Research labs buy our robots to record how people do two-handed desk work, and train software on the recordings.
They need a teleoperation robot arm kit: two leader arms that a person moves by hand, and two powered follower arms with grippers that copy them through a computer.

1. Volume: 100 kits a year.
2. Reach: follower fingertips at least 700 mm from the base's turning axis, all round except for a blind sector of at most 60° behind.
3. Load: 0.5 kg at full reach through a working day, 1 kg briefly.
4. Grip: objects up to 70 mm wide, held with at least 25 N.
5. Motion: followers copy the hand's position and tilt. Every joint does at least 150°/s unloaded; the fingertips repeat within ±2 mm at full reach.
6. Desk space, plugs aside: 210 x 210 mm for a follower, 120 x 120 mm for a leader. Both take M6 desk bolts; leaders also take table clamps with jaws 40 mm wide and 20 mm high.
7. Mass: at most 13 kg for the kit with webcams, without adapters.
8. Supply: mains adapters, at most 24 V and 360 W for the kit. Mixing them up must do no harm. A switch on each arm cuts its drives and leaves its controller on.
9. View: each gripper carries the labs' usual USB webcam (94 x 29 x 22 mm, 120 g with its clip, 1/4-20 thread), which must see the fingertips.
10. Our stock electronics: a 54 mm square display module that snaps into a 48 mm square opening, and a 24 mm LED module at each wrist.
11. Service: fuse and base plugs within reach while the arm stays on the desk.
12. Place: dry rooms, 10 to 35 °C.
13. Cost: at most €4,500 a kit for parts and work, and €40,000 for all tooling.
14. We are a small robot workshop. We have no press tools, and our two assemblers use hand tools and can't shim or fit parts.

---

**Copying a hand, joint by joint**

Position and tilt take six axes, and the grip is a seventh. The leader could be a small joystick, with the computer working out the follower's joints. I give both arms the same order of joints, the same ranges and the same link lengths of 304, 298 and 192 mm instead, so each angle is copied directly, and at J1 and J4 the operator feels a stop just past the follower's range. The order is base turn (J1), shoulder (J2), elbow (J3), forearm roll (J4), wrist (J5) and tool roll (J6).

A leader with links of 286, 330 and 130 mm would put less weight on the hand, but with the wrist folded its follower would miss the hand's position by up to about 100 mm. So a hollow neck in the leader's wrist block carries the handle farther out.

J1 turns ±165°, which leaves 30° blind. The elbow axis lies 58 mm ahead of the upper tube. In line with it, the elbow block would run into the tube well before J3's +80°, where the forearm lies within 10° of the upper arm.

**What full stretch asks of each joint**

From J2 to the fingertips a follower measures √(304² + 58²) + 298 + 192 = 800 mm. The load sits 12 mm short of the tips: 0.5 kg x 9.81 x 0.788 m = 3.9 N m. The arm's own parts add about 8.2 N m, so J2 needs about 12 N m. J3 needs 5.6 and J5 1.5; J4 needs the same 1.5 when the wrist is bent. With 1 kg the figures are 16, 8 and 2.4 N m.

Bus servos with their own driver and output encoder suit a shop without motor test gear. I count a third of stall torque as continuous.

- J2: one 19.6 N m servo gives 6.5 N m. Even an arm cut to 700 mm would ask about 10, so two servos face each other and give 13.1 N m.
- J3: the plain 62 mm servo stalls at 8.3 N m and gives 2.8. The same size geared down to 19.6 N m gives 6.5, at 180°/s.
- J4 and J5: geared down to 6.4 N m at stall, they give 2.1 N m at 285°/s.
- J1 and J6 carry little weight about their axes on a level desk. They keep the faster servos, with 2.8 and 1.5 N m.

Leaders use small 12 V servos as encoders, with their torque off while a hand holds the grip.

**Keeping the arm's weight off the motors**

A J1 or J4 horn can slide 0.5 mm on its spline, so it can't locate an arm. J1 turns on a 50 x 66 x 8 crossed roller bearing. On a follower one turned housing seats the bearing, and the servo hangs under its floor. That one piece sets both centre and height, and nothing is shimmed. J4 has a 20 x 31 x 5 crossed roller bearing good for 17 N m of tilt; the forearm puts 4.5 N m on it, or 6.5 with 1 kg.

J3 and J5 sit in forks, on the horn and an idler. The idler turns freely, so one leg carries all the torque. The follower's elbow fork is therefore 2.5 mm steel, and its wrist fork 3 mm aluminium. Both are laser-cut and bent, since there are no press tools. Countersunk screws hold the legs without play.

**Tubes for links**

Printed nylon links would be cheap. But 0.5 kg at the tips makes the aluminium upper tube sag 0.5 to 1 mm there, and nylon is some 40 times less stiff. I use one 30 x 20 mm extrusion for all four links. Its narrow sides are 3 mm thick and take M3 threads. Even J2's whole 16 N m at the weakest section, the front cable hole, gives 16,000 / 750 = 21 MPa. At J2's limit of 23.6 N m, and tripled at the hole's edge, it is 94 MPa, against 170 at yield.

**Two kinds of base**

A follower pulls hard on the desk: 16 N m over 52 mm between bolt rows is about 310 N for two bolts. The path is all metal: a 4 mm base plate, four 10 mm pillars and a 3 mm deck. The plastic plinth and shell stay out of it. A leader weighs half as much, so its moulded foot carries it, with steel sleeves at the bolts and four brass standoffs up to the bearing. Whether the M3 screws stay tight on the ABS that they clamp is to be tested. A recess in each side, 46 mm wide and 26 high, takes a clamp's jaw.

**Fingers that stay parallel**

Swinging fingers are simpler, but their pads tilt as they close. Here a 24-tooth, module 1 pinion drives two racks, and the fingers slide on two miniature rails. Each finger travels 61.5 - 1.75 - 10 - 9.5 = 40.25 mm, so the jaws open 80 mm. A steady 0.7 N m from the servo gives 0.7 / (2 x 0.012) = 29 N at each pad, and its 1 N m limit gives 42 N. At the very tips, 42 N x 73 mm / 2 loads each carriage with 1.5 N m. Long carriages bear 2.3.

The leader's handle has two finger loops on a similar drive. Its finger servo has a low ratio, so that it turns easily by hand. The other fingers hold down the grip switch, a push button in the front of the grip.

**Where the tooling money goes**

Moulds for every cover would pass €40,000. Only the four big base shells are moulded in ABS: foot, column, plinth and follower shell. Printing is paid for by volume, which makes big shells dear. Another 25 designs are printed in PA12 without tools. They can have undercuts, and wall pockets that slide over servos. Bearing parts are turned, with seat and shoulder in one chucking where they must run true. Sheet parts are laser-cut.

**Leads that cross six joints**

A lead from each servo to the base would make a thick bundle at J1. One four-core bus chains the servos instead. It makes two slack turns round the J1 hub, runs inside the tubes, and crosses the other joints in wrapped loops. Cable holes are 12 mm, so a finished lead passes with its plug on.

Lifting 0.5 kg at full reach takes 12 x 0.19 + 5.6 x 0.19 + 1.5 x 0.3 = 3.8 A. The gripper adds at most 0.45 A. A 24 V, 5 A adapter gives that, but not every peak at once, so the controller slows a move to keep the sum under 4.5 A. Leaders have 12 V, 5 A adapters, and their socket's thicker pin keeps the 24 V plug out.

**Building and opening it**

J1 is built on its deck or column and set on the lower base. Then come turntable, shoulder drives, upper tube, head, elbow block, forearm, wrist and tool. Forks and J4 unit are bench groups. The display's opening is also the hatch to fuse and plugs.

**Check against the brief**

1. Volume: met, as 100 kits take only 200 of each moulded shell a year and the prints need no tools; the extrusion may have to be ordered for several years at once.
2. Reach: met, 800 mm and 30° blind.
3. Load: 0.5 kg through a working day is to be tested; on estimated link masses J2 has only about 8% in hand, before the weight of J3's brake. 1 kg stays under the drivers' limits of 23.6, 11.8 and 4.4 N m, at a slower lift.
4. Grip: 80 mm, met. 29 N before friction; to be tested.
5. Position and tilt: missed near the desk as drawn; met, within gear play, only with the leaders standing 100 mm higher than the followers, as the links of both arms are 304, 298 and 192 mm long; the follower's shoulder is a steady 3 mm higher. The finger loops lie 52 mm beside the gripper's axis, at a fixed place on the handle. The grip hangs 110 mm below that axis, so on one desk it would touch down first: the follower's fingers would stop about 60 mm above the desk at 45° tilt, and 90 mm when held level. The model still shows all four arms at one height; a 100 mm stand for each leader, which takes the same bolts and clamps, has to be added. Speed: met, 180°/s at the slowest joints, unloaded. Repeatability: to be tested. One encoder step at J2 is 0.088°, or 1.2 mm at the tips, before gear play.
6. Desk space: met on the desk itself, 186 x 186 and 108 x 108 mm; the shoulders above swing wider. Bolts and clamps: met.
7. Mass: not shown until the leaders' stands and the brakes that J2 and J3 still need are counted. The specification says 10.7 kg, while the link estimates add up to about 11.8, which leaves 1.2 kg for the stands and the brakes of both followers; to be weighed.
8. Supply: met, 24 V and 2 x 120 + 2 x 60 = 360 W. The switch cuts all eight servos and leaves the controller on. A 24 V plug can't enter a leader. A 12 V plug does fit a follower; that this does no harm is to be tested.
9. View: met; the webcam tilts 0 to 40°, and at 32° the fingertips are near the middle of its picture.
10. Stock electronics: met, with a 48.3 mm opening for the display and a 24.6 mm one for the LED module in each wrist cap.
11. Service: met; the whole base board, with fuse and plugs, lies within 60 mm behind the display's 48 mm opening.
12. Place: met for dry rooms only, as no joint is sealed. The servos' heating at 35 °C is to be tested.
13. Cost: not costed, so neither limit is shown to be kept. Quotes for servos, brakes, bearings, prints and moulds, and the hours of work, have to be added up before release. Four moulds, one extrusion, and bearings and J4 parts shared by both arms serve it.
14. Workshop: met; no press tools or shims.

Weak spots that stay open: a follower's J4 and both arms' J6 have no hard stop. On a follower only the controller guards their cable loops; at a leader's J6 the operator must. The follower's J4 needs a lug and tooth like the leader's, and J6, which makes a full turn, a stop with a trailing dog.

Two more could hurt someone. No joint has a brake, so a follower must be lowered to the desk before its drives are cut, and a power cut drops it. J2 and J3 need servos with a brake on the motor's shaft, as one on the joint itself would be too heavy. It must close without current and hold the drivers' limits, 23.6 and 11.8 N m at the joint, so that it also stops a sinking arm; the brakes' weight on J2, where each 100 g at J3 takes 0.3 of the 1.1 N m in hand, the current that keeps them open, and whether J4 and J5 need them too, have to be worked out. A stretched leader asks more of J2 and J3 than its servos can hold for long, so a hand must carry it; let go, it would fall and the follower would copy it. When the grip switch opens, or its signal is lost, the controller therefore halts the follower and lets the leader sink slowly on its servos; once the grip is held again, the follower catches up slowly. The sinking needs power: with its drives cut, or in a power cut, a leader that is let go still falls, so it too must be lowered to the desk before its drives are cut. The sinking is to be tested at full stretch, and the switch for how well fingers hold it down through a working day.

The model that follows doesn't have the brakes, the leaders' stands or the missing stops yet. They and the test of the sinking leader hold up its release.

design.py (build123d, millimetres) builds the pieces and their assembly, and ends with product, the parts list, where each made piece names the folder of its shop programs. Its other words: bodies: what moves as one, the first standing still; joins: how the copies of a body hold; joints: a tree, each at 0 in the pose drawn; stops: copies that meet at the end of a range; couples: gears, screws, belts and cables; cables: drawn only; order: each copy with the way it comes from, and how far; show: about six seconds of the product at work; stands: false if it is held, hung or bolted down; mounted: what a wall, door or bench holds; yearly: how many are made in a year; spec: the ratings, loads, sizes and flows of such a product; drives: what moves each axis; tools: tool points with their payload. Part 1 of 4:

FILE: design.py
"""Teleoperation kit: two hand-guided leader arms and two powered follower arms.

Each link has its own frame: z runs out along the link, x across it, and y is its top side.
"""
import functools
import math
from collections import defaultdict, namedtuple
from contextlib import contextmanager

from build123d import *


X, Y, Z = Vector(1, 0, 0), Vector(0, 1, 0), Vector(0, 0, 1)
SIDES = (1, -1)
CORNERS = [(i, j) for i in SIDES for j in SIDES]

# ---------------------------------------------------------------- sizes

# Desk to J2, J2 up and forward to J3, J3 to the J4 face, J3 to J5, J5 to the tips
Chain = namedtuple("Chain", "shoulder rise offset roll forearm tool")
FOLLOWER = Chain(194.4, 304, 58, 74, 298, 192.3)
LEADER = Chain(191.4, 304, 58, 81, 298, 192)
RANGES = {"J1": (-165, 165), "J2": (-80, 100), "J3": (-100, 80), "J4": (-160, 160), "J5": (-90, 120), "J6": (-180, 180)}
OVERTRAVEL = 2  # from the end of J1's range, and of a leader's J4, to its stop

Pose = namedtuple("Pose", "x y heading angles opening")
POSES = {
    "left leader": Pose(-758, -21, -8, (-2, 20, 38, -6, 26, -19), 1),
    "right leader": Pose(-300, -41, -7, (-2, 22, 33, -7, 24, 6), 1),
    "left follower": Pose(225, -15, 0, (-15, 23.5, 37.5, -1, 14, 4), 72),
    "right follower": Pose(677, 13, 5, (-30, 29.5, 25.5, 6, 16, 3), 42),
}

# Holes and fits
CLEAR = {2: 2.4, 3: 3.4, 4: 4.5, 6: 6.6}
CLOSE = {2: 2.2, 3: 3.2}
HEAD_ROOM = {2: 4.2, 3: 6.2, 4: 7.6}
COUNTERSINK = {3: 6.8, 4: 9}
PILOT = {2.2: 1.7, 2.9: 2.3}  # for thread-forming screws in plastics
GAP = 0.3  # round printed pieces
SNUG = 0.1  # where screws draw a printed wall tight
WALL = 2.2
SHEET, STEEL_SHEET = 3, 2.5
LEAD_IN = 0.5
CABLE_HOLE, PLUG_WINDOW = 12, (8, 12)  # each passes a finished lead with its plug on
CORE_D, LEAD_D, WRAP_D = 1.8, 3, 6.5  # the bus lead: FEP cores, two of 0.5 mm2 for 5 A and a twisted pair of 0.14 mm2
THIN_LEAD_D, THIN_WRAP_D = 2.4, 5  # leads that end in a JST GH plug: FEP cores of 0.13 mm2 (AWG 26) for 1 A
CAMERA_LEAD_D, ADAPTER_LEAD_D = 3, 4
BUSH_HEAD, BUSH_BORE, BUSH_SLIT = (14, 0.8), 9.5, 0.6

# Bus servos: the origin is on the horn's axis in the case's front face, and the tail points to -y
SOCKET = (10, 4.5, 6)  # keyed bus socket: long, wide, deep
SIDE_SOCKET, LARGE_SOCKET, SOCKET_PAIR = -23.5, -36, 8
Servo = namedtuple("Servo", "length nose thick high horn_d horn_h circle count screw across rows side_rows socket_y sockets seam", defaults=[0])
SHOULDER_SERVO = Servo(78, 24, 43, 58, 38, 10, 30, 6, 3, 17.5, (19, -17.5, -49), (-35,), LARGE_SOCKET, ("back pair",))
LARGE_SERVO = Servo(62, 15, 34, 47, 26, 3.5, 20, 4, 3, 13.5, (11.5, -13.5, -42), (-20,), LARGE_SOCKET, ("side pair",))
SMALL_SERVO = Servo(46, 12.5, 28, 34, 20, 3, 14, 4, 2, 9, (9, -9, -28), (-2, -16), SIDE_SOCKET, ("tail", "side"), 23)
FOREARM_SERVO, WRIST_SERVO = SMALL_SERVO._replace(sockets=("side pair",)), SMALL_SERVO._replace(sockets=("tail", "back"))
LEADER_SERVO = Servo(45, 12.5, 25, 30, 20, 3, 14, 4, 2, 9, (9, -9, -28), (-2, -16), SIDE_SOCKET, ("tail", "side"))
SERVO_SEAM = 0.4  # the groove between gear case and back cover
HORN_SUNK, SERVO_SHAFT, SERVO_THREAD = 2, 6, 6
HORN_PLAY = 0.5  # an idler slides this far each way on its journal, and so does a J1 or J4 horn on its spline, where it has no centre screw
HORN_RECESS, SPIGOT_H, SPIGOT_PLAY, SPIGOT_WALL = 2, 1.5, 0.03, 0.8  # the recess is this much wider than the horn, and centres a bearing's seat

# Link tubes
TUBE_W, TUBE_D, TUBE_R = 30, 20, 2
TUBE_WALL, TUBE_SIDE = 1.5, 3
TUBE_LINE = (1.6, 0.4)  # the groove along each narrow side

# J1 bearing unit, from the top of its deck
SLEW_BORE, SLEW_FACE, SLEW_RACE, SLEW_OD, SLEW_W = 50, 56, 58, 66, 8  # crossed roller bearing RA5008, on h5 and in H7
RING_OD, RING_ID, CHAMBER, NIP = 82, 61, 11, 0.2
RING_CIRCLE, RING_FLOOR_D, RING_FLOOR_T = 74, 64, SHEET + GAP  # the follower's housing has a floor, which reaches through the deck
HUB_SHOULDER, HUB_LIP, HUB_PILOT, HUB_FLOOR = 54, 2, 2.5, 6
HUB_SCREWS = [(9.5 * i, 17 * j) for i, j in CORNERS]
HUB_CABLE, HUB_SLOT, DECK_CABLE = (0, 18.8), (13, 6), (0, 23.3)
STOP_R, STOP_TIP = 28.75, 28.3  # the turntable's dowel, and the tip of the retainer's lug
DOWEL, DOWEL_L, DOWEL_SEAT = 3, 6, 2.98
COLLAR_H, REGISTER = 4, SLEW_BORE + 0.04
TABLE_Z = CHAMBER + SLEW_W + COLLAR_H + SHEET

# Moulded base shells, and what sits in them
PANEL, DRAFT = 2.5, 1
COVE, ROOT_COVE = 1.3, 0.6  # inside corners: half the wall between walls, a quarter at a post's root
LEAN = math.tan(math.radians(DRAFT))
DISPLAY, DISPLAY_T, DISPLAY_SPIGOT, ROCKER, JACK_D = 54, 17, (48, 48), (19, 12.7), 8  # the display's opening is also the hatch to plugs and fuse
BOARD_W, BOARD_D, BOARD_T, BOARD_LIFT, BOARD_HOLE = 56, 44, 1.6, 5, 2.5
BOARD_HOLES = [(24 * i, 18 * j) for i, j in CORNERS]
BOARD_PLUGS = {"supply": (22, 0), "switch": (-22, 0), "bus": (-9, 16), "display": (0, -17)}  # four kinds, so that no lead fits another's place
SWITCH_PITCH = 3  # Micro-Fit 3.0, two rows
Fittings = namedtuple("Fittings", "volts floor board display jack switch")  # board: its y; the last three: the way each looks, its wall's distance at the floor, y, z

# Follower base
PLINTH_W, PLINTH_D, PLINTH_H, PLINTH_R = 186, 80, 20, 68
PLINTH_TAIL = (90, 117.8)
PLATE_T = 4
DESK_HOLES, DESK_WELL = [(81 * i, 26 * j) for i, j in CORNERS], 13  # M6 desk bolts, whose heads and washers go down through the plinth and bear on the plate
PLINTH_SCREWS = [(78 * i, 0) for i in SIDES]
PILLARS, PILLAR_D, PILLAR_TAP, PILLAR_EDGE = [(35 * i, 35 * j) for i, j in CORNERS], 10, 11, 0.3
FOLLOWER_DECK = 97
SHELL_R, SHELL_TOP_R, SHELL_H, SHELL_NECK, SHELL_ROUND = 66, 63, 112, 118, 12
POD_W, POD_BACK, POD_H = 64, 83, 100
SHELL_SCREWS = [(49 * i, 14 * j) for i, j in CORNERS]
FOLLOWER_FITTINGS = Fittings(24, PLINTH_H, 50, (Y, POD_BACK, 0, 62), (X, POD_W / 2, 69, 56), (-X, POD_W / 2, 69, 60))

# Leader base
FOOT, FOOT_H, FOOT_R, FOOT_TOP = 108, 33, 8, 3.5
RECESS_W, RECESS_IN, RECESS_BACK = 46, 32, 3
FOOT_HOLES, LIMITER_D = 43, 9  # M6 desk bolts, in steel sleeves
COLUMN_R, COLUMN_TOP_R, COLUMN_FLARE, COLUMN_H = 48, 45, 52, 121
COLUMN_BACK, COLUMN_SIDE, COLUMN_FLAT, COLUMN_WELL = 37, 45, 52, 85  # the flats for display and switch
LEADER_DECK, STANDOFF = 99, 60
LEADER_FITTINGS = Fittings(12, FOOT_H, 0, (Y, COLUMN_BACK, 0, 64), (-X, COLUMN_SIDE, 0, 62), (-X, COLUMN_SIDE, 0, 83))

# Follower shoulder and upper arm
LOBE_W, LOBE_D, LOBE_Z, LOBE_R = 200, 64, (136, 232), 8
SLOT_FLOOR, NECK_R, NECK_Z, ZERO_MARK = 170, 45, 119, -35
NECK = [(NECK_Z, 88, 88, 43), (144, 96, 76, 31), (SLOT_FLOOR, 88, 63, 10)]  # z, wide, deep, corner
BRACKET_W, BRACKET_TOP, BRACKET_TOE = 50, 27, 4
BRACKET_X = TUBE_W / 2 + SHEET + SHOULDER_SERVO.horn_h
LOBE_SCREWS = [(91 * i, z) for i in SIDES for z in (146, 222)]
LOBE_CABLE = (50, 210)
CHEEK_R, CHEEK_W, CHEEK_TOP, CHEEK_SCREWS = 20, 22, 73, (38, 51, 64)
CHEEK_PINS, SPRING_PIN = (44.5, 57.5), 3
FOLLOWER_ROOT, FOLLOWER_PORT = 26, 94  # the tube's lower end and its cable hole
HEAD_PLATE_H, HEAD_PLATE_NOSE = 37, -8
HEAD_SCREWS = [(12 * i, 5 * j) for i, j in CORNERS]  # along and across the tube
HOOD_W, HOOD_TOP, HOOD_RISE, HOOD_CHIN, HOOD_BACK, HOOD_FRONT, HOOD_WALL = 57, 20.3, 5, -34, -72, -22.5, 1.6
CHIN_CABLE, CHIN_NOTCH = -24.5, (28, -42)  # the notch lays both J3 plugs open: wide, back to

# Leader shoulder and upper arm
HOUSING_W, HOUSING_D, HOUSING_Z, HOUSING_TAPER = 154.2, 52, (132, 208), (69, 166)
HOUSING_SEAM, HOUSING_SLOT = 37, 160
CAP_SCREWS, CAP_SEAT = [(19.5 * i, z) for i in SIDES for z in (168, 199)], 70
HOUSING_CABLE, HOUSING_NOTCH = (29, 19.3), 8
ROOT_T, ROOT_R, ROOT_TOP, ROOT_BRIDGE, ROOT_SCREWS = 4, 12, 85, (22, 31), (46, 72)
LEADER_PORT = 93
ROOT_X = TUBE_W / 2 + ROOT_T + LEADER_SERVO.horn_h
HEAD_W, HEAD_TOP, HEAD_CHIN, HEAD_BACK, HEAD_FRONT, HEAD_BROW = 40, 32, -16, -73, -9, (22, -26)
HEAD_TUBE_TOP, HEAD_TUBE_SCREWS = 24, (18, -9)

# Elbow blocks, from J3
ELBOW_W, ELBOW_D, ELBOW_CHEEK_R, ELBOW_END, ELBOW_TAPER = 72, 36, 16.5, 62.5, (-22, 36)
ELBOW_FORK_R, ELBOW_BOSS = 14, (-21, 38)
BLOCK_W, BLOCK_D, BLOCK_WINDOW, BLOCK_CHEEK, BLOCK_CHEEK_R, BLOCK_CHAMFER = 53, 32, 34, 6, 12, 8

# J4 bearing unit, from the servo's front face
ROLL_BORE, ROLL_RACE, ROLL_OD, ROLL_W = 20, 25.4, 31, 5  # crossed roller bearing RAU2005, on h5 and in H7; it bears 17 N m of tilt
SEAT_OD, SEAT_FLOOR, SEAT_STEP, SEAT_RELIEF, SEAT_TOP = 36, 2, 4.5, 29.4, 12.5
NUT_THREAD, NUT_PITCH, NUT_BORE, NUT_RELIEF, NUT_PINS = 33, 0.5, 26.5, (33.2, 1.2), (29.6, 1.5)  # relief: diameter, width; holes for the pin spanner: apart, diameter
ROLL_FLANGE, ROLL_FACE, ROLL_PILOT, ROLL_CAP = 23, 14, (8, 2), 2.5
ROLL_CLAMP, CAP_BORE = SEAT_STEP + ROLL_W, ROLL_BORE + 0.04  # where ring nut and cap bear on the rings
ROLL_STOP_R, ROLL_STOP_ARM = (18.3, 20.6), (8, 4)  # the leader's lug and tooth: from, to; the tooth's arm: wide, thick

# Forearm sockets and wrist sleeves
SOCKET_W, SOCKET_D, SOCKET_FLOOR, SOCKET_STOP = 36, 26, 6.5, 10
Forearm = namedtuple("Forearm", "chain servo socket port sleeve_w sleeve_d sleeve_start sleeve_screws")
FOLLOWER_FOREARM = Forearm(FOLLOWER, WRIST_SERVO, 51, -1, 43, 35, -68, (-42, -51, -60))
LEADER_FOREARM = Forearm(LEADER, LEADER_SERVO, 58, 1, 37, 30, -60, (-42.5, -54))
SCREW_EDGE, TAIL_ROOM, PORT_PAST = 7, 4, 8
WRIST_PLATE_W, WRIST_PLATE_T, WRIST_PLATE_Z = 24, 1.6, (-65, -6)
LEAD_GROOVE = (-33, -15)  # in the leader's sleeve: the lead lies back in it when the wrist folds up
SLEEVE_OPEN = -31  # the underside is open from here on, for the wrist's swing

# Wrists, from J5
WRIST_X, WRIST_D, WRIST_CHEEK_R, WRIST_Z, WRIST_TAPER = (-36, 29), 32, 13.8, (22, 64.5), (19, 42)
WRIST_DIMPLE = (8, 0.6)  # on the axis, in the right cheek
WRIST_FORK_R, FOLLOWER_J6 = 11.5, 62
KNUCKLE_W, KNUCKLE_D, KNUCKLE_CHEEK_R, KNUCKLE_START, LEADER_J6 = 52, 29, 11, 20, 115
CAP_X, CAP_L, CAP_H, CAP_SHIFT, CAP_WALL = (-28, 24), 30, 12, 4, 1.6
BLISTER_X, BLISTER_Y, BLISTER_H = (-24, -12.6), (-0.5, 13), 3.5  # over the bus plug and its wires
WRIST_BOARD_X, WRIST_BOARD_L, WRIST_BOARD_T = (-20.5, 22), 26, 1
WRIST_SCREWS = [(SMALL_SERVO.side_rows[1], -CAP_SHIFT), (17.5, -8)]
WRIST_PLUGS = {"bus": (-16.3, 6), "tool": (17.3, 4.5)}
TOOL_SOCKET = (4.3, 12, 4.2)  # JST GH, six ways
LED, LED_H, LED_LIFT, LED_PITCH, LED_HEADERS = 24, 11.5, 2.5, 3.8, 10.16

# Rack and pinion, and MGN5 rails, of gripper and handle
MODULE, TEETH, BACKLASH, PINION_FACE, GRIPPER_HUB, HANDLE_HUB = 1, 24, 0.1, 8, 8, 6
PITCH_R, TOOTH_PITCH = MODULE * TEETH / 2, math.pi * MODULE
RAIL_W, RAIL_H, RAIL_PITCH, RAIL_BORE, RAIL_SUNK = 5, 3.6, 15, 3.6, 0.8
CARRIAGE_L, LONG_CARRIAGE_L = 16, 19  # MGN5C in the handle; MGN5H, for 2.3 N m of yaw, in the gripper
CARRIAGE_W, CARRIAGE_H, CARRIAGE_HOLES, CARRIAGE_THREAD = 12, 6, 4, 1.5
SPACER_D, SPACER_L = 3.5, 3.5  # brass, in the fingers and as the rails' end stops

# Gripper, from J5
BAR_W, BAR_D, BAR_BACK, BAR_FRONT, BAR_END, BAR_HORN, BAR_CHAMFER = 158, 40, 73, 97, 112, 7, 21
GRIPPER_NECK, GRIPPER_FLOOR, GRIPPER_PORT = 40, 4.5, (43, 8)
FLANGE_PLATE, FLANGE_PILOT = 21, (23.5, 2)  # the steel plate in the floor, and the ring round the horn: across, long
FLANGE_Z = FOLLOWER_J6 + SMALL_SERVO.horn_h
SPINE_Z = FLANGE_Z + GRIPPER_FLOOR + SMALL_SERVO.high
SPINE_L, SPINE_W, SPINE_H, SPINE_WEB, SPINE_FLANGE, SPINE_SCREWS = 143, 29, 8, 3, 3.5, 52
GRIPPER_RAIL, GRIPPER_STOP, JAW_CARRIAGE = 140, 61.5, 10
RAIL_Z = SPINE_Z + SPINE_H / 2
PAD_T, PAD_Z, FINGER_T, FINGER_D, FINGER_ARCH, FINGER_KNEE, FINGER_TIP = 2, (162, FOLLOWER.tool), 14, 47, 125, 150, 3
TOOL_POINT = 180
RACK_X, RACK_BACK, RACK_Z, RACK_SCREWS = (-45.5, 17), 20, (116, 122), (5.5, 12.5)
RACK_GAPS, RACK_TAP = (-14, 5), (5.4, 4.6)  # first and last tooth gap; drilled and tapped depth
CAMERA, CAMERA_Y, CAMERA_Z = (94, 29, 22), 62, 97
CLIP_W, CLIP_Y, CLIP_BACK = 40, (46, 64), 58
CAMERA_HINGE, CAMERA_TILT, CAMERA_AIM = (sum(CLIP_Y) / 2, 100), 40, 32  # y, z; its range; the tilt that centres the finger tips
CAMERA_GLASS, CAMERA_GRILLES = (36, 18), (21, 23, 25)
STAND_W, STAND_FLANGE = 72, 5
STAND_Z, STAND_SCREWS = 85, 25
TIE_W, TIE_T = 2.5, 1
UPPER_TIES, FOREARM_TIES = (84,), (68, 147)

# Handle, from J5
HANDLE_W, HANDLE_TOP, HANDLE_FRONT, HANDLE_FLOOR = 33, 16, 159, 4
HANDLE_Z = LEADER_J6 + LEADER_SERVO.horn_h
HANDLE_AXIS = -14  # the pinion's
TEE_W, TEE_D, TEE_Z, TEE_FLARE = 100, 11.5, (164, 175), 14
HANDLE_RAIL, HANDLE_STOP, SLIDER_CARRIAGE = 98, 45, 8.5
GRIP = [(-44, 0, 32, 39), (-65, 1.5, 33, 39), (-90, 8, 31, 37), (-110, 14, 27, 31)]  # y, ahead, wide, deep: raked to clear the forearm
HANDLE_PORT, BUTTON_D = 130, 7
SLIDER_W, SLIDER_ARM, LOOP_AT, LOOP_D = 16.5, (179, 187), (15.3, -52), (30, 25)
SLIDER_GRIP = 6 - CARRIAGE_THREAD  # under the heads of its screws
SLIDER_RACK_Z, SLIDER_RACK_END, SLIDER_RACK_BACK, SLIDER_RACK_GAPS = 169, -33, 17.5, (-10, 4)
GUIDE_W, GUIDE_T, PLUG_SLOT = 24, 4, (8, -57)  # the slot lets the finger servo in with its lead on: wide, down to


# ---------------------------------------------------------------- sketches and features

def aimed(at, z, y=None):
    """A place whose z points one way, and whose y another."""
    return Location(Plane(at, x_dir=y.cross(z), z_dir=z) if y else Plane(at, z_dir=z))


def outline(corners):
    """A sketch through corners (u, v) or (u, v, radius)."""
    points, turns = [Vector(*c[:2]) for c in corners], []
    for k, (p, c) in enumerate(zip(points, corners)):
        a, b = (points[k - 1] - p).normalized(), (points[(k + 1) % len(points)] - p).normalized()
        r, half = (c[2] if len(c) > 2 else 0), math.acos(max(-1, min(1, a.dot(b)))) / 2
        turns.append((p + a * r / math.tan(half), p + (a + b).normalized() * (r / math.sin(half) - r), p + b * r / math.tan(half)) if r else (p,))
    with BuildSketch() as sketch:
        with BuildLine():
            for turn, following in zip(turns, turns[1:] + turns[:1]):
                if len(turn) > 1:
                    ThreePointArc(*turn)
                if (following[0] - turn[-1]).length > 1e-6:
                    Line(turn[-1], following[0])
        make_face()
    return sketch.sketch


def both_sides(half):
    """The corners of a symmetric outline from those on its +u side."""
    return [*half, *((-c[0], *c[1:]) for c in reversed(half))]


def oblong(u, v, r=0):
    return outline([(u[0], v[0], r), (u[1], v[0], r), (u[1], v[1], r), (u[0], v[1], r)])


def span(size, middle=0):
    return middle - size / 2, middle + size / 2


def on_side(side, start, end):
    return tuple(sorted((side * start, side * end)))


def polar(r, angle):
    return r * math.cos(math.radians(angle)), r * math.sin(math.radians(angle))


def bolt_circle(d, count):
    return [polar(d / 2, (k + 0.5) * 360 / count) for k in range(count)]


def sector(radii, middle, half):
    """Part of a ring, half degrees to each side of its middle."""
    with BuildSketch() as sketch:
        Circle(radii[1])
        Circle(radii[0], mode=Mode.SUBTRACT)
        add(outline([(0, 0), *(polar(2 * radii[1], middle + side * half) for side in SIDES)]), mode=Mode.INTERSECT)
    return sketch.sketch


def pad(way, sketch, between, rim=0, mode=Mode.ADD):
    """Extrudes a sketch along X (drawn in y, z), Y (x, z) or Z (x, y); rim rounds both ends."""
    plane = Plane.YZ if way is X else Plane.XZ if way is Y else Plane.XY
    with BuildPart(mode=Mode.PRIVATE) as feature:
        extrude(Pos(way * between[0]) * plane.location * sketch, between[1] - between[0], dir=way)
        if rim:
            ends = feature.edges().group_by(Axis((0, 0, 0), way))
            fillet(ends[0] + ends[-1], rim)
    add(feature.part, mode=mode)


def pocket(way, sketch, between, rim=0):
    pad(way, sketch, between, rim, Mode.SUBTRACT)


def block(x, y, z, r=0, rim=0, mode=Mode.ADD):
    pad(Z, oblong(x, y, r), z, rim, mode)


def hollow(x, y, z, r=0, rim=0):
    block(x, y, z, r, rim, Mode.SUBTRACT)


def turned(profile, mode=Mode.ADD):
    """Revolves (radius, z) corners about Z."""
    revolve(Plane.XZ * outline(profile), Axis.Z, mode=mode)


def plug_window(way, middle, between):
    """Round a socket whose long side lies along z."""
    wide, long = PLUG_WINDOW
    pocket(way, oblong(span(wide, middle[0]), span(long, middle[1]), 2), between)


def bosses(points, way, d, length, mode=Mode.ADD):
    add([Solid.make_cylinder(d / 2, length, Plane(p, z_dir=way)) for p in points], mode=mode)


def drill(points, way, d, depth, counterbore=None, countersink=0, point=False):
    """Holes from points on a face; counterbore is (diameter, depth), point leaves the drill's cone."""
    mouth = [(counterbore[0] / 2, 0), (counterbore[0] / 2, counterbore[1]), (d / 2, counterbore[1])] if counterbore else [(d / 2, 0)]
    mouth = [(countersink / 2, 0), (d / 2, (countersink - d) / 2)] if countersink else mouth
    tool = Solid.revolve((Plane.XZ * outline([(0, 0), *mouth, (d / 2, depth), (0, depth + 0.3 * d * point)])).face(), 360, Axis.Z)
    add([aimed(p, way) * tool for p in points], mode=Mode.SUBTRACT)


def level(points, z):
    return [(x, y, z) for x, y in points]


def tail(servo):
    return servo.length - servo.nose


def reach(servo):
    """Half the width over horn and idler."""
    return servo.high / 2 + servo.horn_h


def horn_holes(servo):
    return bolt_circle(servo.circle, servo.count)


def case_holes(servo, *rows):
    return [(side * servo.across, servo.rows[row]) for row in rows for side in SIDES]


def spigot(servo):
    """Bore and outside of the ring that centres a bearing's seat in a servo's recess."""
    recess = servo.horn_d + HORN_RECESS
    return recess - 2 * SPIGOT_WALL, recess - SPIGOT_PLAY


def spigot_corners(servo, face):
    bore, outside = (d / 2 for d in spigot(servo))
    return [(bore, face - SPIGOT_H), (outside - GAP, face - SPIGOT_H), (outside, face - SPIGOT_H + GAP), (outside, face)]


def sockets(servo):
    """Mouth, outward direction and long direction of a servo's two bus sockets."""
    flank, y, back = -servo.thick / 2, servo.socket_y, -servo.high
    places = {
        "tail": [(Vector(0, -tail(servo), back / 2), -Y, Z)],
        "side": [(Vector(flank, y, back / 2), -X, Z)],
        "back": [(Vector(0, y, back), -Z, X)],
        "side pair": [(Vector(flank, y, back / 2 + side * SOCKET_PAIR), -X, Z) for side in SIDES],
        "back pair": [(Vector(side * SOCKET_PAIR, y, back), -Z, Y) for side in SIDES],
    }
    return [place for where in servo.sockets for place in places[where]]


def rack_teeth(start, end, gaps, backlash):
    """Corners along the teeth of a rack that lies above the pinion, with a gap at x = 0."""
    slope, corners = math.tan(math.radians(20)), []
    wide, narrow = (TOOTH_PITCH / 4 + backlash / 2 + depth * slope for depth in (MODULE, -1.25 * MODULE))
    for k in range(gaps[0], gaps[1] + 1):
        x, tip, root = k * TOOTH_PITCH, PITCH_R - MODULE, PITCH_R + 1.25 * MODULE
        corners += [(x - wide, tip), (x - narrow, root), (x + narrow, root), (x + wide, tip)]
    return [(start, PITCH_R - MODULE), *corners, (end, PITCH_R - MODULE)]


# ---------------------------------------------------------------- bought parts

CAP_HEAD = {2: (3.8, 2, 1.5), 3: (5.5, 3, 2.5), 4: (7, 4, 3), 6.35: (9.5, 6.35, 4.76)}  # head, height, key
BUTTON_HEAD = {2: (3.5, 1.3, 1.3), 3: (5.7, 1.65, 2)}


def make_screw(kind, d, length):
    """ISO 4762 cap, ISO 7380 button, ISO 10642 countersunk, miniature rail or thread-forming pan head screw."""
    r, tip = d / 2, 0.12 * d
    shank = [(0, -length), (r - tip, -length), (r, tip - length)]
    if kind == "cap":
        wide, high, key = CAP_HEAD[d]
        head = [(r, 0), (wide / 2, 0), (wide / 2, high, 0.1 * d), (0, high)]
    elif kind == "button":
        wide, high, key = BUTTON_HEAD[d]
        head = [(r, 0), (wide / 2, 0), (wide / 2, 0.1 * d), (0.6 * d, high, 0.5 * d), (0, high)]
    elif kind == "rail":
        wide, high, key = 1.75 * d, 0.3 * d, 0.6 * d
        head = [(r, 0), (wide / 2, 0), (wide / 2, high, 0.1 * d), (0, high)]
    elif kind == "countersunk":
        wide, high, key = 2.24 * d, 0, 0.65 * d
        head = [(r, -0.62 * d), (wide / 2, 0), (0, 0)]
    else:
        wide, high, key = 1.9 * d, 0.83 * d, 0.6 * d
        shank = [(0, -length), (0.1 * d, -length), (r, 0.8 * d - length)]
        head = [(r, 0), (wide / 2, 0), (wide / 2, high, 0.35 * d), (0, high)]
    with BuildPart() as screw:
        turned(shank + head)
        with BuildSketch(Plane.XY.offset(high)):
            RegularPolygon(key / 2, 6, major_radius=False)
        extrude(amount=-0.45 * d, mode=Mode.SUBTRACT)
    return screw.part


def make_ring(bore, outside, start, end, bore_r=0, outside_r=0):
    with BuildPart() as ring:
        turned([(bore / 2, start, bore_r), (outside / 2, start, outside_r), (outside / 2, end, outside_r), (bore / 2, end, bore_r)])
    return ring.part


def make_slewing_inner():
    """The inner ring, with the rollers as a band round it."""
    bore, face, race = SLEW_BORE / 2, SLEW_FACE / 2, SLEW_RACE / 2 - 0.05
    with BuildPart() as ring:
        turned([(bore, 0, 0.5), (face, 0), (face, 1), (race, 1), (race, SLEW_W - 1), (face, SLEW_W - 1), (face, SLEW_W), (bore, SLEW_W, 0.5)])
    return ring.part


def make_dowel():
    with BuildPart() as dowel:
        turned([(0, 0), (DOWEL / 2, 0, 0.4), (DOWEL / 2, DOWEL_L, 0.4), (0, DOWEL_L)])
    return dowel.part


def make_spring_pin():
    """ISO 8752, as it sits in its drilled holes."""
    long = TUBE_SIDE + SHEET
    with BuildPart() as pin:
        add(make_ring(SPRING_PIN - 1.2, SPRING_PIN + 0.04, 0, long, outside_r=0.4))
        hollow(span(0.3), (0, SPRING_PIN), (0, long))
    return pin.part


def make_servo(servo):
    back = -servo.high
    with BuildPart() as case:
        block(span(servo.thick), (-tail(servo), servo.nose), (back, 0), 4, 0.6)
        if servo.seam:
            floor = oblong(span(servo.thick - SERVO_SEAM), span(servo.length - SERVO_SEAM, servo.nose - servo.length / 2), 4)
            pocket(Z, oblong(span(2 * servo.thick), span(2 * servo.length)) - floor, span(SERVO_SEAM, -servo.seam))
        for face, way in ((0, -Z), (back, Z)):
            drill([(0, 0, face)], way, SERVO_SHAFT + 0.1, servo.high / 2, (servo.horn_d + HORN_RECESS, HORN_SUNK + HORN_PLAY))
            drill(level(case_holes(servo, 0, 1, 2), face), way, servo.screw, SERVO_THREAD)
        for side in SIDES:
            drill([(side * servo.thick / 2, y, back / 2) for y in servo.side_rows], -X * side, servo.screw, SERVO_THREAD)
        long, wide, deep = SOCKET
        keyed = outline([(-wide / 2, -long / 2), (wide / 2, -long / 2), (wide / 2, long / 2 - 1), (wide / 2 - 1, long / 2), (-wide / 2, long / 2)])
        for mouth, out, along in sockets(servo):
            extrude(aimed(mouth, out, along) * keyed, deep, dir=-out, mode=Mode.SUBTRACT)
    return case.part


def make_horn(servo, idler=False):
    r, shaft, back, end = servo.horn_d / 2, SERVO_SHAFT / 2, -servo.high, servo.high + servo.horn_h
    far = [(shaft, back + HORN_SUNK), (r, back + HORN_SUNK), (r, LEAD_IN - end), (r - LEAD_IN, -end), (0, -end)]
    with BuildPart() as horn:
        turned([(0, servo.horn_h), (r - LEAD_IN, servo.horn_h), (r, servo.horn_h - LEAD_IN), (r, -HORN_SUNK), (shaft, -HORN_SUNK), *(far if idler else [(shaft, back + HORN_SUNK), (0, back + HORN_SUNK)])])
        for face, way in [(servo.horn_h, -Z), (-end, Z)][:1 + idler]:
            drill(level(horn_holes(servo), face), way, 3, servo.horn_h + HORN_SUNK)
    return horn.part


def make_rail(length, stop):
    """MGN5 rail; a spacer in its last hole stops a carriage."""
    holes = [stop - k * RAIL_PITCH for k in range(int((stop + length / 2 - RAIL_BORE) / RAIL_PITCH) + 1)]
    with BuildPart() as rail:
        pad(X, outline(both_sides([(RAIL_W / 2, 0), (RAIL_W / 2, 2), (RAIL_W / 2 - 0.3, 2.4), (RAIL_W / 2, 2.8), (RAIL_W / 2, RAIL_H)])), span(length))
        drill([(x, 0, RAIL_H) for x in holes], -Z, CLEAR[2], RAIL_H, (RAIL_BORE, RAIL_SUNK))
    return rail.part


def make_carriage(length):
    inner = RAIL_W / 2 + 0.04
    with BuildPart() as carriage:
        pad(X, outline(both_sides([(CARRIAGE_W / 2, CARRIAGE_H), (CARRIAGE_W / 2, 1.5), (inner, 1.5), (inner, 2), (inner - 0.3, 2.4), (inner, 2.8), (inner, RAIL_H + 0.04)])), span(length))
        drill([(0, side * CARRIAGE_HOLES, CARRIAGE_H) for side in SIDES], -Z, 2, CARRIAGE_THREAD + 0.6)
    return carriage.part


def add_barbs(long, wide):
    for side in SIDES:
        pad(Y, outline([(side * long / 2, -PANEL), (side * (long / 2 + 0.6), -PANEL), (side * long / 2, -6)]), span(wide))


def make_display():
    """Snap-in controller module with x upward: 2-inch screen, three keys and USB-C."""
    with BuildPart() as module:
        block(span(DISPLAY), span(DISPLAY), (0, DISPLAY_T), 4, 1)
        block(*map(span, DISPLAY_SPIGOT), (-6, 0))
        add_barbs(DISPLAY_SPIGOT[0], 10)
        hollow((-13, 19), span(42), (DISPLAY_T - 0.3, DISPLAY_T), 1)
        for y in (-13, 0, 13):
            hollow((-22, -17), span(9, y), (DISPLAY_T - 0.4, DISPLAY_T), 1)
        pocket(Y, oblong(span(9), span(3.2, DISPLAY_T / 2), 1.5), (-DISPLAY / 2, 7 - DISPLAY / 2))
        hollow(span(5), span(15), (-6, 0))
    return module.part


def make_standoff():
    with BuildPart() as standoff:
        with BuildSketch():
            RegularPolygon(2.75, 6, major_radius=False)
        extrude(amount=STANDOFF)
        for z, way in ((0, Z), (STANDOFF, -Z)):
            drill([(0, 0, z)], way, 3, 10)
    return standoff.part


def make_led_module():
    """24 mm controller with a 5 x 5 matrix, on its two pin headers."""
    with BuildPart() as module:
        block(span(LED), span(LED), (LED_LIFT, LED_LIFT + LED_H), 3, 0.6)
        for side in SIDES:
            block(span(2.5, side * LED_HEADERS), span(12.7), (0, LED_LIFT))
        hollow(span(LED - 4), span(LED - 4), (LED_LIFT + LED_H - 1, LED_LIFT + LED_H), 1.5)
    return module.part


def make_led_window():
    top = LED_LIFT + LED_H
    with BuildPart() as window:
        block(span(LED - 4), span(LED - 4), (top - 1, top - 0.4), 1.5)
        with Locations((0, 0, top - 0.2)), GridLocations(LED_PITCH, LED_PITCH, 5, 5):
            Box(2.4, 2.4, 0.4)
    return window.part


def make_tool_socket():
    wide, long, high = TOOL_SOCKET
    with BuildPart() as socket:
        block(span(wide), span(long), (0, high))
        block(span(wide), span(long - 3), (high, CAP_H - WRIST_BOARD_T + 1))  # its plug
        hollow(span(wide - 1), span(long - 4.5), (CAP_H - WRIST_BOARD_T - 2, CAP_H))
    return socket.part


def make_jack():
    with BuildPart() as jack:
        turned([(0, -13), (3.25, -13), (3.25, -8), (4, -8), (4, 0), (5, 0), (5, 2), (2.75, 2), (2.75, -7.5), (0, -7.5)])
    return jack.part


def make_jack_nut():
    with BuildPart() as nut:
        with BuildSketch():
            RegularPolygon(6.5, 6, major_radius=False)
            Circle(4, mode=Mode.SUBTRACT)
        extrude(amount=4)
    return nut.part


def make_dc_plug():
    with BuildPart() as plug:
        turned([(0, -7.5), (2.75, -7.5), (2.75, 2), (4.8, 2), (4.8, 12, 2), (3, 19), (0, 19)])
    return plug.part


def make_rocker():
    long, wide = ROCKER
    with BuildPart() as switch:
        block(span(long), span(wide), (-11, 0))
        block(span(21), span(15), (0, 2), 1)
        pad(Y, outline([(-8.3, 2), (8.3, 2), (8.3, 5), (0, 3), (-8.3, 2.6)]), span(10))
        for side in SIDES:
            block(span(0.8, side * 3.5), span(4.8), (-17, -11))
        add_barbs(long, 4)
    return switch.part


def make_button():
    r = BUTTON_D / 2
    with BuildPart() as button:
        turned([(0, -11), (r - 0.5, -11), (r, -6), (r + 0.5, -PANEL), (r, -PANEL), (r, 0), (5, 0), (5, 1.2), (3, 1.2), (3, 3.2, 1), (0, 3.2)])
    return button.part


def add_clip(play, mode):
    """The folded clip, round at the front about the camera's hinge."""
    (low, high), z = CLIP_Y, CAMERA_HINGE[1]
    r = (high - low) / 2 + play
    pad(X, outline([(low - play, CLIP_BACK, 3), (high + play, CLIP_BACK, 3), (high + play, z + r, r), (low - play, z + r, r)]), span(CLIP_W + 2 * play), 1.5 * (not play), mode)


def make_webcam():
    """1080p USB camera, in the gripper's frame; it tilts on its clip's friction hinge."""
    wide, high, deep = CAMERA
    front = CAMERA_Z + deep
    with BuildPart() as camera:
        pad(Y, outline(both_sides([(wide * 0.3, front, 3), (wide / 2, front - 8, 3), (wide / 2, CAMERA_Z + 4, 6), (wide * 0.2, CAMERA_Z, 60)])), span(high, CAMERA_Y), 2.5)
        add_clip(0.05, Mode.SUBTRACT)
        bosses([(-CLIP_W / 2 - 1, *CAMERA_HINGE)], X, 5, CLIP_W + 2)
        hollow(span(CAMERA_GLASS[0]), span(CAMERA_GLASS[1], CAMERA_Y), (front - 0.3, front), 2)
        drill([(0, CAMERA_Y, front)], -Z, 9, 3, (16, 0.8))
        drill([(side * x, CAMERA_Y + y, front) for side in SIDES for x in CAMERA_GRILLES for y in (-4, -2, 0, 2, 4)], -Z, 1, 1)
    return camera.part


def make_webcam_clip():
    with BuildPart() as clip:
        add_clip(0, Mode.ADD)
        drill([(-CLIP_W / 2, *CAMERA_HINGE)], X, 5, CLIP_W)
        drill([(0, CLIP_Y[0], STAND_Z)], Y, 6.35, 8)  # 1/4-20 UNC tripod thread
    return clip.part


def make_bush(wall):
    """Snap bush, slit so that it goes round a lead that is already drawn in."""
    (head, high), r = BUSH_HEAD, CABLE_HOLE / 2
    with BuildPart() as bush:
        turned([(BUSH_BORE / 2, high, 0.4), (head / 2, high), (head / 2, 0), (r, 0), (r, -wall), (r + 0.35, -wall), (r - 0.3, -wall - 1.4), (BUSH_BORE / 2, -wall - 1.4)])
        hollow(span(BUSH_SLIT), (0, head), span(head))
    return bush.part


def make_cable_tie():
    """Round a tube and the camera lead on its right side."""
    def loop(more):
        w, d, lead = TUBE_W / 2 + more, TUBE_D / 2 + more, CAMERA_LEAD_D + 0.6
        return outline([(-w, -d, TUBE_R + more), (w, -d, 1 + more), (w + lead, -3, 1 + more), (w + lead, 3, 1 + more), (w, d, 1 + more), (-w, d, TUBE_R + more)])
    with BuildPart() as tie:
        pad(Z, loop(TIE_T), span(TIE_W))
        block((TUBE_W / 2 - 5, TUBE_W / 2), (-TUBE_D / 2 - 4, -TUBE_D / 2 - 0.5), span(4.5), 0.8)
        pocket(Z, loop(0), span(5))
    return tie.part


# ---------------------------------------------------------------- J1 bearing unit, on all four arms

RING_HOLES = bolt_circle(RING_CIRCLE, 4)
RING_H = CHAMBER + SLEW_W - NIP


STOP_HALF = 180 - RANGES["J1"][1] - OVERTRAVEL - math.degrees(math.asin(DOWEL / 2 / STOP_R))
RING_CORNERS = [(RING_OD / 2, 0), (RING_OD / 2, RING_H), (SLEW_OD / 2 + LEAD_IN, RING_H), (SLEW_OD / 2, RING_H - LEAD_IN), (SLEW_OD / 2, CHAMBER), (RING_ID / 2, CHAMBER), (RING_ID / 2, 0)]


def make_bearing_housing():
    with BuildPart() as housing:
        turned(RING_CORNERS)
        drill(level(RING_HOLES, RING_H), -Z, CLEAR[3], RING_H)
    return housing.part


def make_follower_housing():
    """The servo hangs under its floor, so this one piece sets both centre and height between servo and bearing."""
    floor = RING_FLOOR_D / 2
    with BuildPart() as housing:
        turned([*RING_CORNERS, (spigot(LARGE_SERVO)[0] / 2, 0), *spigot_corners(LARGE_SERVO, -RING_FLOOR_T), (floor, -RING_FLOOR_T), (floor, 0)])
        drill(level(RING_HOLES, RING_H), -Z, CLEAR[3], RING_H)
        drill(level(case_holes(LARGE_SERVO, 0, 1), 0), -Z, CLEAR[3], RING_FLOOR_T)
        drill([(*DECK_CABLE, 0)], -Z, CABLE_HOLE, RING_FLOOR_T)
    return housing.part


def make_bearing_retainer():
    """Its lug, at the back, stops J1 both ways."""
    with BuildPart() as retainer:
        with BuildSketch():
            Circle(RING_OD / 2)
            Circle(RING_ID / 2, mode=Mode.SUBTRACT)
            add(sector((STOP_TIP, RING_CIRCLE / 2), 90, STOP_HALF))
        extrude(amount=SHEET)
        drill(level(RING_HOLES, SHEET), -Z, CLEAR[3], SHEET, countersink=COUNTERSINK[3])
    return retainer.part


def servo_drop(servo):
    """How far a J1 servo's face lies under the top of the deck."""
    return RING_FLOOR_T if servo is LARGE_SERVO else SHEET


def hub_sizes(servo):
    """The hub's underside, floor and top, and the diameters of its neck and cup."""
    under = servo.horn_h - servo_drop(servo)
    return under, under + HUB_FLOOR, CHAMBER + SLEW_W + HUB_PILOT, servo.horn_d + 4, servo.circle + 6.5


def hub_slot():
    (long, wide), (x, y) = HUB_SLOT, HUB_CABLE
    return oblong(span(long, x), span(wide, y), wide / 2)


def make_hub(servo):
    under, floor, top, neck, cup = hub_sizes(servo)
    seat, lip = SLEW_BORE / 2, CHAMBER - HUB_LIP
    with BuildPart() as hub:
        turned([(0, under), (servo.horn_d / 2, under), (servo.horn_d / 2, under + 3), (neck / 2, under + 3), (neck / 2, lip), (HUB_SHOULDER / 2, lip), (HUB_SHOULDER / 2, CHAMBER),
                (seat, CHAMBER), (seat, top - LEAD_IN), (seat - LEAD_IN, top), (cup / 2, top), (cup / 2, floor), (0, floor)])
        drill(level(horn_holes(servo), floor), -Z, CLOSE[3], HUB_FLOOR)
        drill(level(HUB_SCREWS, top), -Z, 4, top - lip)
        pocket(Z, hub_slot(), (lip, top))
    return hub.part


def make_follower_hub():
    return make_hub(LARGE_SERVO)


def make_leader_hub():
    return make_hub(LEADER_SERVO)


def make_turntable():
    bore, top = REGISTER / 2, COLLAR_H + SHEET
    with BuildPart() as table:
        turned([(0, top), (RING_OD / 2 - LEAD_IN, top), (RING_OD / 2, top - LEAD_IN), (RING_OD / 2, COLLAR_H), (HUB_SHOULDER / 2, COLLAR_H), (HUB_SHOULDER / 2, 0),
                (bore + LEAD_IN, 0), (bore, LEAD_IN), (bore, COLLAR_H), (0, COLLAR_H)])
        drill(level(HUB_SCREWS, top), -Z, CLEAR[4], SHEET)
        drill([(*HUB_CABLE, top)], -Z, CABLE_HOLE, SHEET)
        drill([(0, -STOP_R, top)], -Z, DOWEL_SEAT, SHEET)
    return table.part


# ---------------------------------------------------------------- what both bases share

def panel(fittings, which):
    """The place of a fitting on a base's leaning wall, with its x upward."""
    out, distance, y, z = which
    return aimed(out * (distance - (z - fittings.floor) * LEAN) + Vector(0, y, z), out + Z * LEAN, out.cross(Z))


def openings(fittings):
    """The way that each fitting looks, and the hole for it."""
    holes = [oblong(*(span(size + GAP) for size in DISPLAY_SPIGOT)), oblong(span(JACK_D + GAP), span(JACK_D + GAP), (JACK_D + GAP) / 2), oblong(*(span(size + GAP) for size in ROCKER))]
    return [(out := which[0], Solid.extrude((aimed(panel(fittings, which).position - out * 3, out, out.cross(Z)) * hole).face(), out * 90)) for which, hole in zip(fittings[-3:], holes)]


def drafted(plan, between, rim=0):
    """Extrudes upward with walls that lean in; rim rounds the top."""
    with BuildPart(mode=Mode.PRIVATE) as feature:
        extrude(Pos(Z=between[0]) * plan, between[1] - between[0], dir=Z, taper=DRAFT)
        if rim:
            fillet(feature.edges().group_by(Axis.Z)[-1], rim)
    add(feature.part)


def posts(points, way, d, length, mode=Mode.ADD):
    """Moulded bosses or core pins that rise from these points, d across at the tip."""
    add([Solid.make_cone(d / 2 + length * LEAN, d / 2, length, Plane(p, z_dir=way)) for p in points], mode=mode)


def board_holes(fittings):
    return [(x, y + fittings.board) for x, y in BOARD_HOLES]


def add_board_posts(fittings):
    posts(level(board_holes(fittings), fittings.floor), Z, 5, BOARD_LIFT)
    drill(level(board_holes(fittings), fittings.floor + BOARD_LIFT), -Z, PILOT[2.2], BOARD_LIFT + 0.7)


def make_base_board():
    with BuildPart() as board:
        block(span(BOARD_W), span(BOARD_D), (0, BOARD_T))
        drill(level(BOARD_HOLES, BOARD_T), -Z, BOARD_HOLE, BOARD_T)
    return board.part


# ---------------------------------------------------------------- follower base

def make_base_plate():
    inset = PANEL + 2 * GAP
    with BuildPart() as plate:
        x, y = PILLARS[0]
        edge = PLINTH_D / 2 - inset
        half = [(x + 6, -y - 9, 5), (x + 15, -edge, 5), (PLINTH_W / 2 - inset, -edge, 5)]
        pad(Z, outline(both_sides(half + [(u, -v, r) for u, v, r in reversed(half)])), (0, PLATE_T))
        hollow(span(56), span(46), (0, PLATE_T), 8)
        for side in SIDES:
            hollow(on_side(side, 40, 68), span(42), (0, PLATE_T), 6)
        drill(level(DESK_HOLES, 0), Z, CLEAR[6], PLATE_T)
        drill(level(PILLARS, 0), Z, CLEAR[4], PLATE_T, countersink=COUNTERSINK[4])
        drill(level(PLINTH_SCREWS, 0), Z, 3, PLATE_T)
    return plate.part


PILLAR_L = FOLLOWER_DECK - SHEET - PLATE_T


def make_pillar():
    r = PILLAR_D / 2
    with BuildPart() as pillar:
        turned([(0, 0), (r - PILLAR_EDGE, 0), (r, PILLAR_EDGE), (r, PILLAR_L - PILLAR_EDGE), (r - PILLAR_EDGE, PILLAR_L), (0, PILLAR_L)])
        for z, way in ((0, Z), (PILLAR_L, -Z)):
            drill([(0, 0, z)], way, 3.3, PILLAR_TAP + 3, (4, PILLAR_TAP), point=True)
    return pillar.part


def make_deck():
    (x, y), (ear_x, ear_y) = PILLARS[0], SHELL_SCREWS[0]
    with BuildPart() as deck:
        half = [(x + 7, y + 7, 7), (ear_x + 6, ear_y + 3, 6)]
        pad(Z, outline(both_sides([(u, -v, r) for u, v, r in half] + half[::-1])), (0, SHEET))
        drill([(0, 0, 0)], Z, RING_FLOOR_D + 2 * GAP, SHEET)
        drill(level(SHELL_SCREWS, 0), Z, CLEAR[3], SHEET)
        drill(level(RING_HOLES, 0), Z, 3, SHEET)
        drill(level(PILLARS, 0), Z, CLEAR[4], SHEET)
    return deck.part


def plinth_body(wall):
    (wide, back), top, rim = PLINTH_TAIL, PLINTH_H - wall, 1.5 - wall / 5
    with BuildPart(mode=Mode.PRIVATE) as body:
        turned([(0, 0), (PLINTH_R - wall, 0), (PLINTH_R - wall - top * LEAN, top, rim), (0, top)])
        drafted(oblong(span(PLINTH_W - 2 * wall), span(PLINTH_D - 2 * wall), 8 - wall), (0, top), rim)
        drafted(oblong(span(wide - 2 * wall), (0, back - wall), 8 - wall), (0, top), rim)
    return body.part


def make_plinth():
    under = PLINTH_H - PANEL
    with BuildPart() as plinth:
        add(plinth_body(0))
        add(plinth_body(PANEL), mode=Mode.SUBTRACT)
        posts(level(PLINTH_SCREWS, under), -Z, CLEAR[3] + 4.5, under - PLATE_T)
        posts(level(PLINTH_SCREWS, PLATE_T), Z, CLEAR[3], PLINTH_H - PLATE_T, Mode.SUBTRACT)
        add_board_posts(FOLLOWER_FITTINGS)
        drill(level(DESK_HOLES, PLINTH_H), -Z, DESK_WELL, PANEL)
        drill(level(PILLARS, PLINTH_H), -Z, PILLAR_D + 2 * GAP, PANEL)
    return plinth.part


def shell_body(wall):
    """Stands just clear of the plinth; the pod runs into the drum with a cove."""
    neck = SHELL_NECK - 0.8 * wall
    with BuildPart(mode=Mode.PRIVATE) as body:
        drafted(oblong(span(POD_W - 2 * wall), (30, POD_BACK - wall), 5.5 - wall), (PLINTH_H, POD_H - wall), 3.5 - wall)
        turned([(0, PLINTH_H), (SHELL_R - wall, PLINTH_H), (SHELL_TOP_R - wall, SHELL_H - wall, SHELL_ROUND - wall), (NECK_R + 3 - wall / 2, SHELL_H + 1 - wall, 4), (NECK_R - 1 - wall, neck), (0, neck)])
        fillet([edge for edge in body.edges(Select.NEW) if edge.center().Z > PLINTH_H + GAP], COVE + wall)
        split(bisect_by=Plane.XY.offset(PLINTH_H + GAP), keep=Keep.TOP)
    return body.part


def make_base_shell():
    with BuildPart() as shell:
        add(shell_body(0))
        add([shell_body(PANEL), *(hole for _, hole in openings(FOLLOWER_FITTINGS))], mode=Mode.SUBTRACT)
        drill([(0, 0, SHELL_NECK)], -Z, RING_OD + 4 * GAP, SHEET)
        posts(level(SHELL_SCREWS, SHELL_H - 1), -Z, 6, SHELL_H - 1 - FOLLOWER_DECK)
        fillet(shell.edges(Select.NEW), ROOT_COVE)
        posts(level(SHELL_SCREWS, FOLLOWER_DECK), Z, PILOT[2.9] - 0.3, 13, Mode.SUBTRACT)
        add(Rot(Z=ZERO_MARK) * Pos(NECK_R + 7, 0, SHELL_H) * Solid.make_box(2, 12, 3, Plane((-1, -6, -0.4))), mode=Mode.SUBTRACT)  # zero notch
    return shell.part


# ---------------------------------------------------------------- leader base

def four_sides(side):
    return outline([(c * u - s * v, s * u + c * v, r) for c, s in ((1, 0), (0, 1), (-1, 0), (0, -1)) for u, v, r in side])


def foot_room(wall):
    """The hollow under the foot: its middle and its four legs."""
    half, leg, back = FOOT / 2 - wall, RECESS_W / 2 + wall, RECESS_IN - wall
    with BuildPart(mode=Mode.PRIVATE) as room:
        drafted(four_sides([(half, -half, FOOT_R - wall), (half, -leg, 6), (back, -leg, 10 + wall), (back, leg, 10 + wall), (half, leg, 6)]), (0, FOOT_H - FOOT_TOP * wall / PANEL), 1)
    return room.part


def foot_recess():
    """A table clamp's jaw goes into each side."""
    far = FOOT
    splay, (low, high) = (far - RECESS_IN) * LEAN, (FOOT_TOP, FOOT_H - FOOT_TOP)
    with BuildPart(mode=Mode.PRIVATE) as recess:
        pad(Z, outline([(RECESS_IN, -RECESS_W / 2, 10), (far, -RECESS_W / 2 - splay), (far, RECESS_W / 2 + splay), (RECESS_IN, RECESS_W / 2, 10)]), (0, FOOT_H))
        pad(Y, outline([(RECESS_IN, low), (far, low - splay), (far, high + splay), (RECESS_IN, high)]), span(FOOT), mode=Mode.INTERSECT)
        fillet([edge for edge in recess.edges() if edge.center().X < far - 1 and abs((edge % 0.5).Z) < 0.5], COVE)
    return recess.part

FOOT_BOLTS = [polar(FOOT_HOLES, angle) for angle in range(0, 360, 90)]


def make_foot():
    half, leg, seat = FOOT / 2, RECESS_W / 2 + WALL, LEADER_DECK - SHEET - STANDOFF
    with BuildPart() as foot:
        drafted(four_sides([(half, -half, FOOT_R), (half, -leg - 4, 4), (half - RECESS_BACK, -leg, 1), (half - RECESS_BACK, leg, 1), (half, leg + 4, 4)]), (0, FOOT_H), 1.5)
        add([foot_room(PANEL), *(Rot(Z=angle) * foot_recess() for angle in range(0, 360, 90))], mode=Mode.SUBTRACT)
        drill(level(FOOT_BOLTS, 0), Z, LIMITER_D - 0.1, FOOT_TOP)
        posts(level(RING_HOLES, FOOT_H), Z, 7, seat - FOOT_H)
        drill(level(RING_HOLES, seat), -Z, CLEAR[3], seat - FOOT_H + FOOT_TOP)
        add_board_posts(LEADER_FITTINGS)
        top = foot.faces().filter_by(Plane.XY).filter_by_position(Axis.Z, FOOT_H - GAP, FOOT_H + GAP)[0]
        fillet(top.inner_wires().edges(), ROOT_COVE)
    return foot.part


def column_flats(wall):
    """What the flats for the display and for socket and switch take off the column."""
    top, far, flats = LEADER_DECK - SHEET + 10 * bool(wall), 2 * COLUMN_FLARE, []
    for way, sign, distance, low in ((X, 1, COLUMN_BACK, FOOT_H - 2), (Y, -1, COLUMN_SIDE, COLUMN_FLAT)):
        face = [(sign * (distance - wall - (z - FOOT_H) * LEAN), z, COVE) for z in (low, top)]
        with BuildPart(mode=Mode.PRIVATE) as flat:
            pad(way, outline([*face, (sign * far, top + 2), (sign * far, low - (far if wall else 2))]), span(2 * far))  # inside, a flat runs out into the wall by a ramp
        flats.append(flat.part)
    return flats


def column_room(wall):
    under = LEADER_DECK - SHEET * wall / PANEL
    with BuildPart(mode=Mode.PRIVATE) as room:
        turned([(0, FOOT_H), (COLUMN_FLARE - wall - 0.5, FOOT_H), (COLUMN_R - wall, FOOT_H + 3), (COLUMN_TOP_R + 0.9 - wall, under), (0, under)])
        add(column_flats(wall), mode=Mode.SUBTRACT)
        upright = [edge for edge in room.edges(Select.NEW).filter_by(GeomType.HYPERBOLA) if edge.center().Y > COLUMN_BACK - 2 * PANEL]
        fillet([*room.faces().sort_by(Axis.Z)[-1].edges(), *upright], COVE)
    return room.part


def make_column():
    under, well = LEADER_DECK - SHEET, COLUMN_WELL / 2
    with BuildPart() as column:
        turned([(0, FOOT_H), (COLUMN_FLARE, FOOT_H), (COLUMN_FLARE, FOOT_H + 1.8), (COLUMN_R, FOOT_H + 4, 5), (COLUMN_TOP_R, COLUMN_H, 1.5),
                (well + (COLUMN_H - LEADER_DECK) * LEAN, COLUMN_H), (well, LEADER_DECK, COVE), (0, LEADER_DECK)])
        add([column_room(PANEL), *column_flats(0), *(hole for _, hole in openings(LEADER_FITTINGS))], mode=Mode.SUBTRACT)
        drill([(0, 0, under)], Z, LEADER_SERVO.horn_d + 1, SHEET)
        drill(level(RING_HOLES, under), Z, CLEAR[3], SHEET)
        drill(level(case_holes(LEADER_SERVO, 0, 1), under), Z, CLEAR[2], SHEET)
        drill([(*DECK_CABLE, under)], Z, CABLE_HOLE, SHEET)
    return column.part


# ---------------------------------------------------------------- follower shoulder

FOLLOWER_TABLE = FOLLOWER_DECK + TABLE_Z
LOBE_BOSS = (BRACKET_X + SHOULDER_SERVO.high / 2, FOLLOWER.shoulder + SHOULDER_SERVO.side_rows[0])


def make_shoulder_bracket():
    x, z, top = BRACKET_X, FOLLOWER_TABLE, FOLLOWER.shoulder + BRACKET_TOP
    with BuildPart() as bracket:
        pad(Y, outline([(BRACKET_TOE, z), (x, z, 2 * SHEET), (x, top), (x - SHEET, top), (x - SHEET, z + SHEET, SHEET), (BRACKET_TOE, z + SHEET)]), span(BRACKET_W))
        fillet(bracket.edges().filter_by(Axis.X).group_by(Axis.Z)[-1], 5)
        drill([(x, 0, FOLLOWER.shoulder)], -X, SHOULDER_SERVO.horn_d + 1, SHEET)
        drill([(x, u, FOLLOWER.shoulder + v) for u, v in case_holes(SHOULDER_SERVO, 0, 2)], -X, CLEAR[3], SHEET)
        drill(level([p for p in HUB_SCREWS if p[0] > 0], z), Z, CLEAR[4], SHEET)
    return bracket.part


def add_lobes(inset, mode):
    low, high = LOBE_Z
    slot = BRACKET_X + GAP
    for side in SIDES:
        pad(Y, oblong(on_side(side, slot + inset, LOBE_W / 2 - inset), (low + inset, high - inset), LOBE_R + 2 - inset), span(LOBE_D - 2 * inset), LOBE_R - inset, mode)
    rows = NECK[:-1] + [(SLOT_FLOOR - inset, *NECK[-1][1:])]
    loft([Pos(Z=z) * oblong(span(wide - 2 * inset), span(deep - 2 * inset), corner - inset) for z, wide, deep, corner in rows], mode=mode)  # the neck flows into both lobes


@functools.cache
def shoulder_shell():
    with BuildPart() as shell:
        add_lobes(0, Mode.ADD)
        add_lobes(WALL, Mode.SUBTRACT)
        hollow(span(2 * (BRACKET_X + WALL + 1)), span(BRACKET_W + 2 * GAP), (SLOT_FLOOR - 6, FOLLOWER.shoulder + SHOULDER_SERVO.nose + 1))
    return shell.part


def make_shoulder_front():
    inner = LOBE_D / 2 - WALL
    with BuildPart() as cover:
        add(shoulder_shell())
        split(bisect_by=Plane.XZ, keep=Keep.TOP)
        bosses([(x, 0, z) for x, z in LOBE_SCREWS], -Y, 7, inner + 0.5)
        drill([(x, 0, z) for x, z in LOBE_SCREWS], -Y, PILOT[2.9], 10)
        add(Rot(Z=ZERO_MARK) * Pos(NECK_R, 0, NECK_Z) * Box(6, 2, 3, mode=Mode.PRIVATE), mode=Mode.SUBTRACT)  # stands over the base's notch at J1's zero
    return cover.part


def make_shoulder_back():
    outer, case = LOBE_D / 2, SHOULDER_SERVO.thick / 2
    with BuildPart() as cover:
        add(shoulder_shell())
        split(bisect_by=Plane.XZ, keep=Keep.BOTTOM)
        bosses([(x, 0, z) for x, z in LOBE_SCREWS], Y, 9, outer - WALL)
        drill([(x, outer, z) for x, z in LOBE_SCREWS], -Y, CLEAR[3], outer, (HEAD_ROOM[3], outer - 2.5))
        bosses([(side * LOBE_BOSS[0], case, LOBE_BOSS[1]) for side in SIDES], Y, 10, outer - case - 1)
        drill([(side * LOBE_BOSS[0], outer, LOBE_BOSS[1]) for side in SIDES], -Y, CLEAR[3], outer - case, (HEAD_ROOM[3], outer - case - SHEET))
        drill([(LOBE_CABLE[0], outer, LOBE_CABLE[1])], -Y, CABLE_HOLE, WALL)
    return cover.part
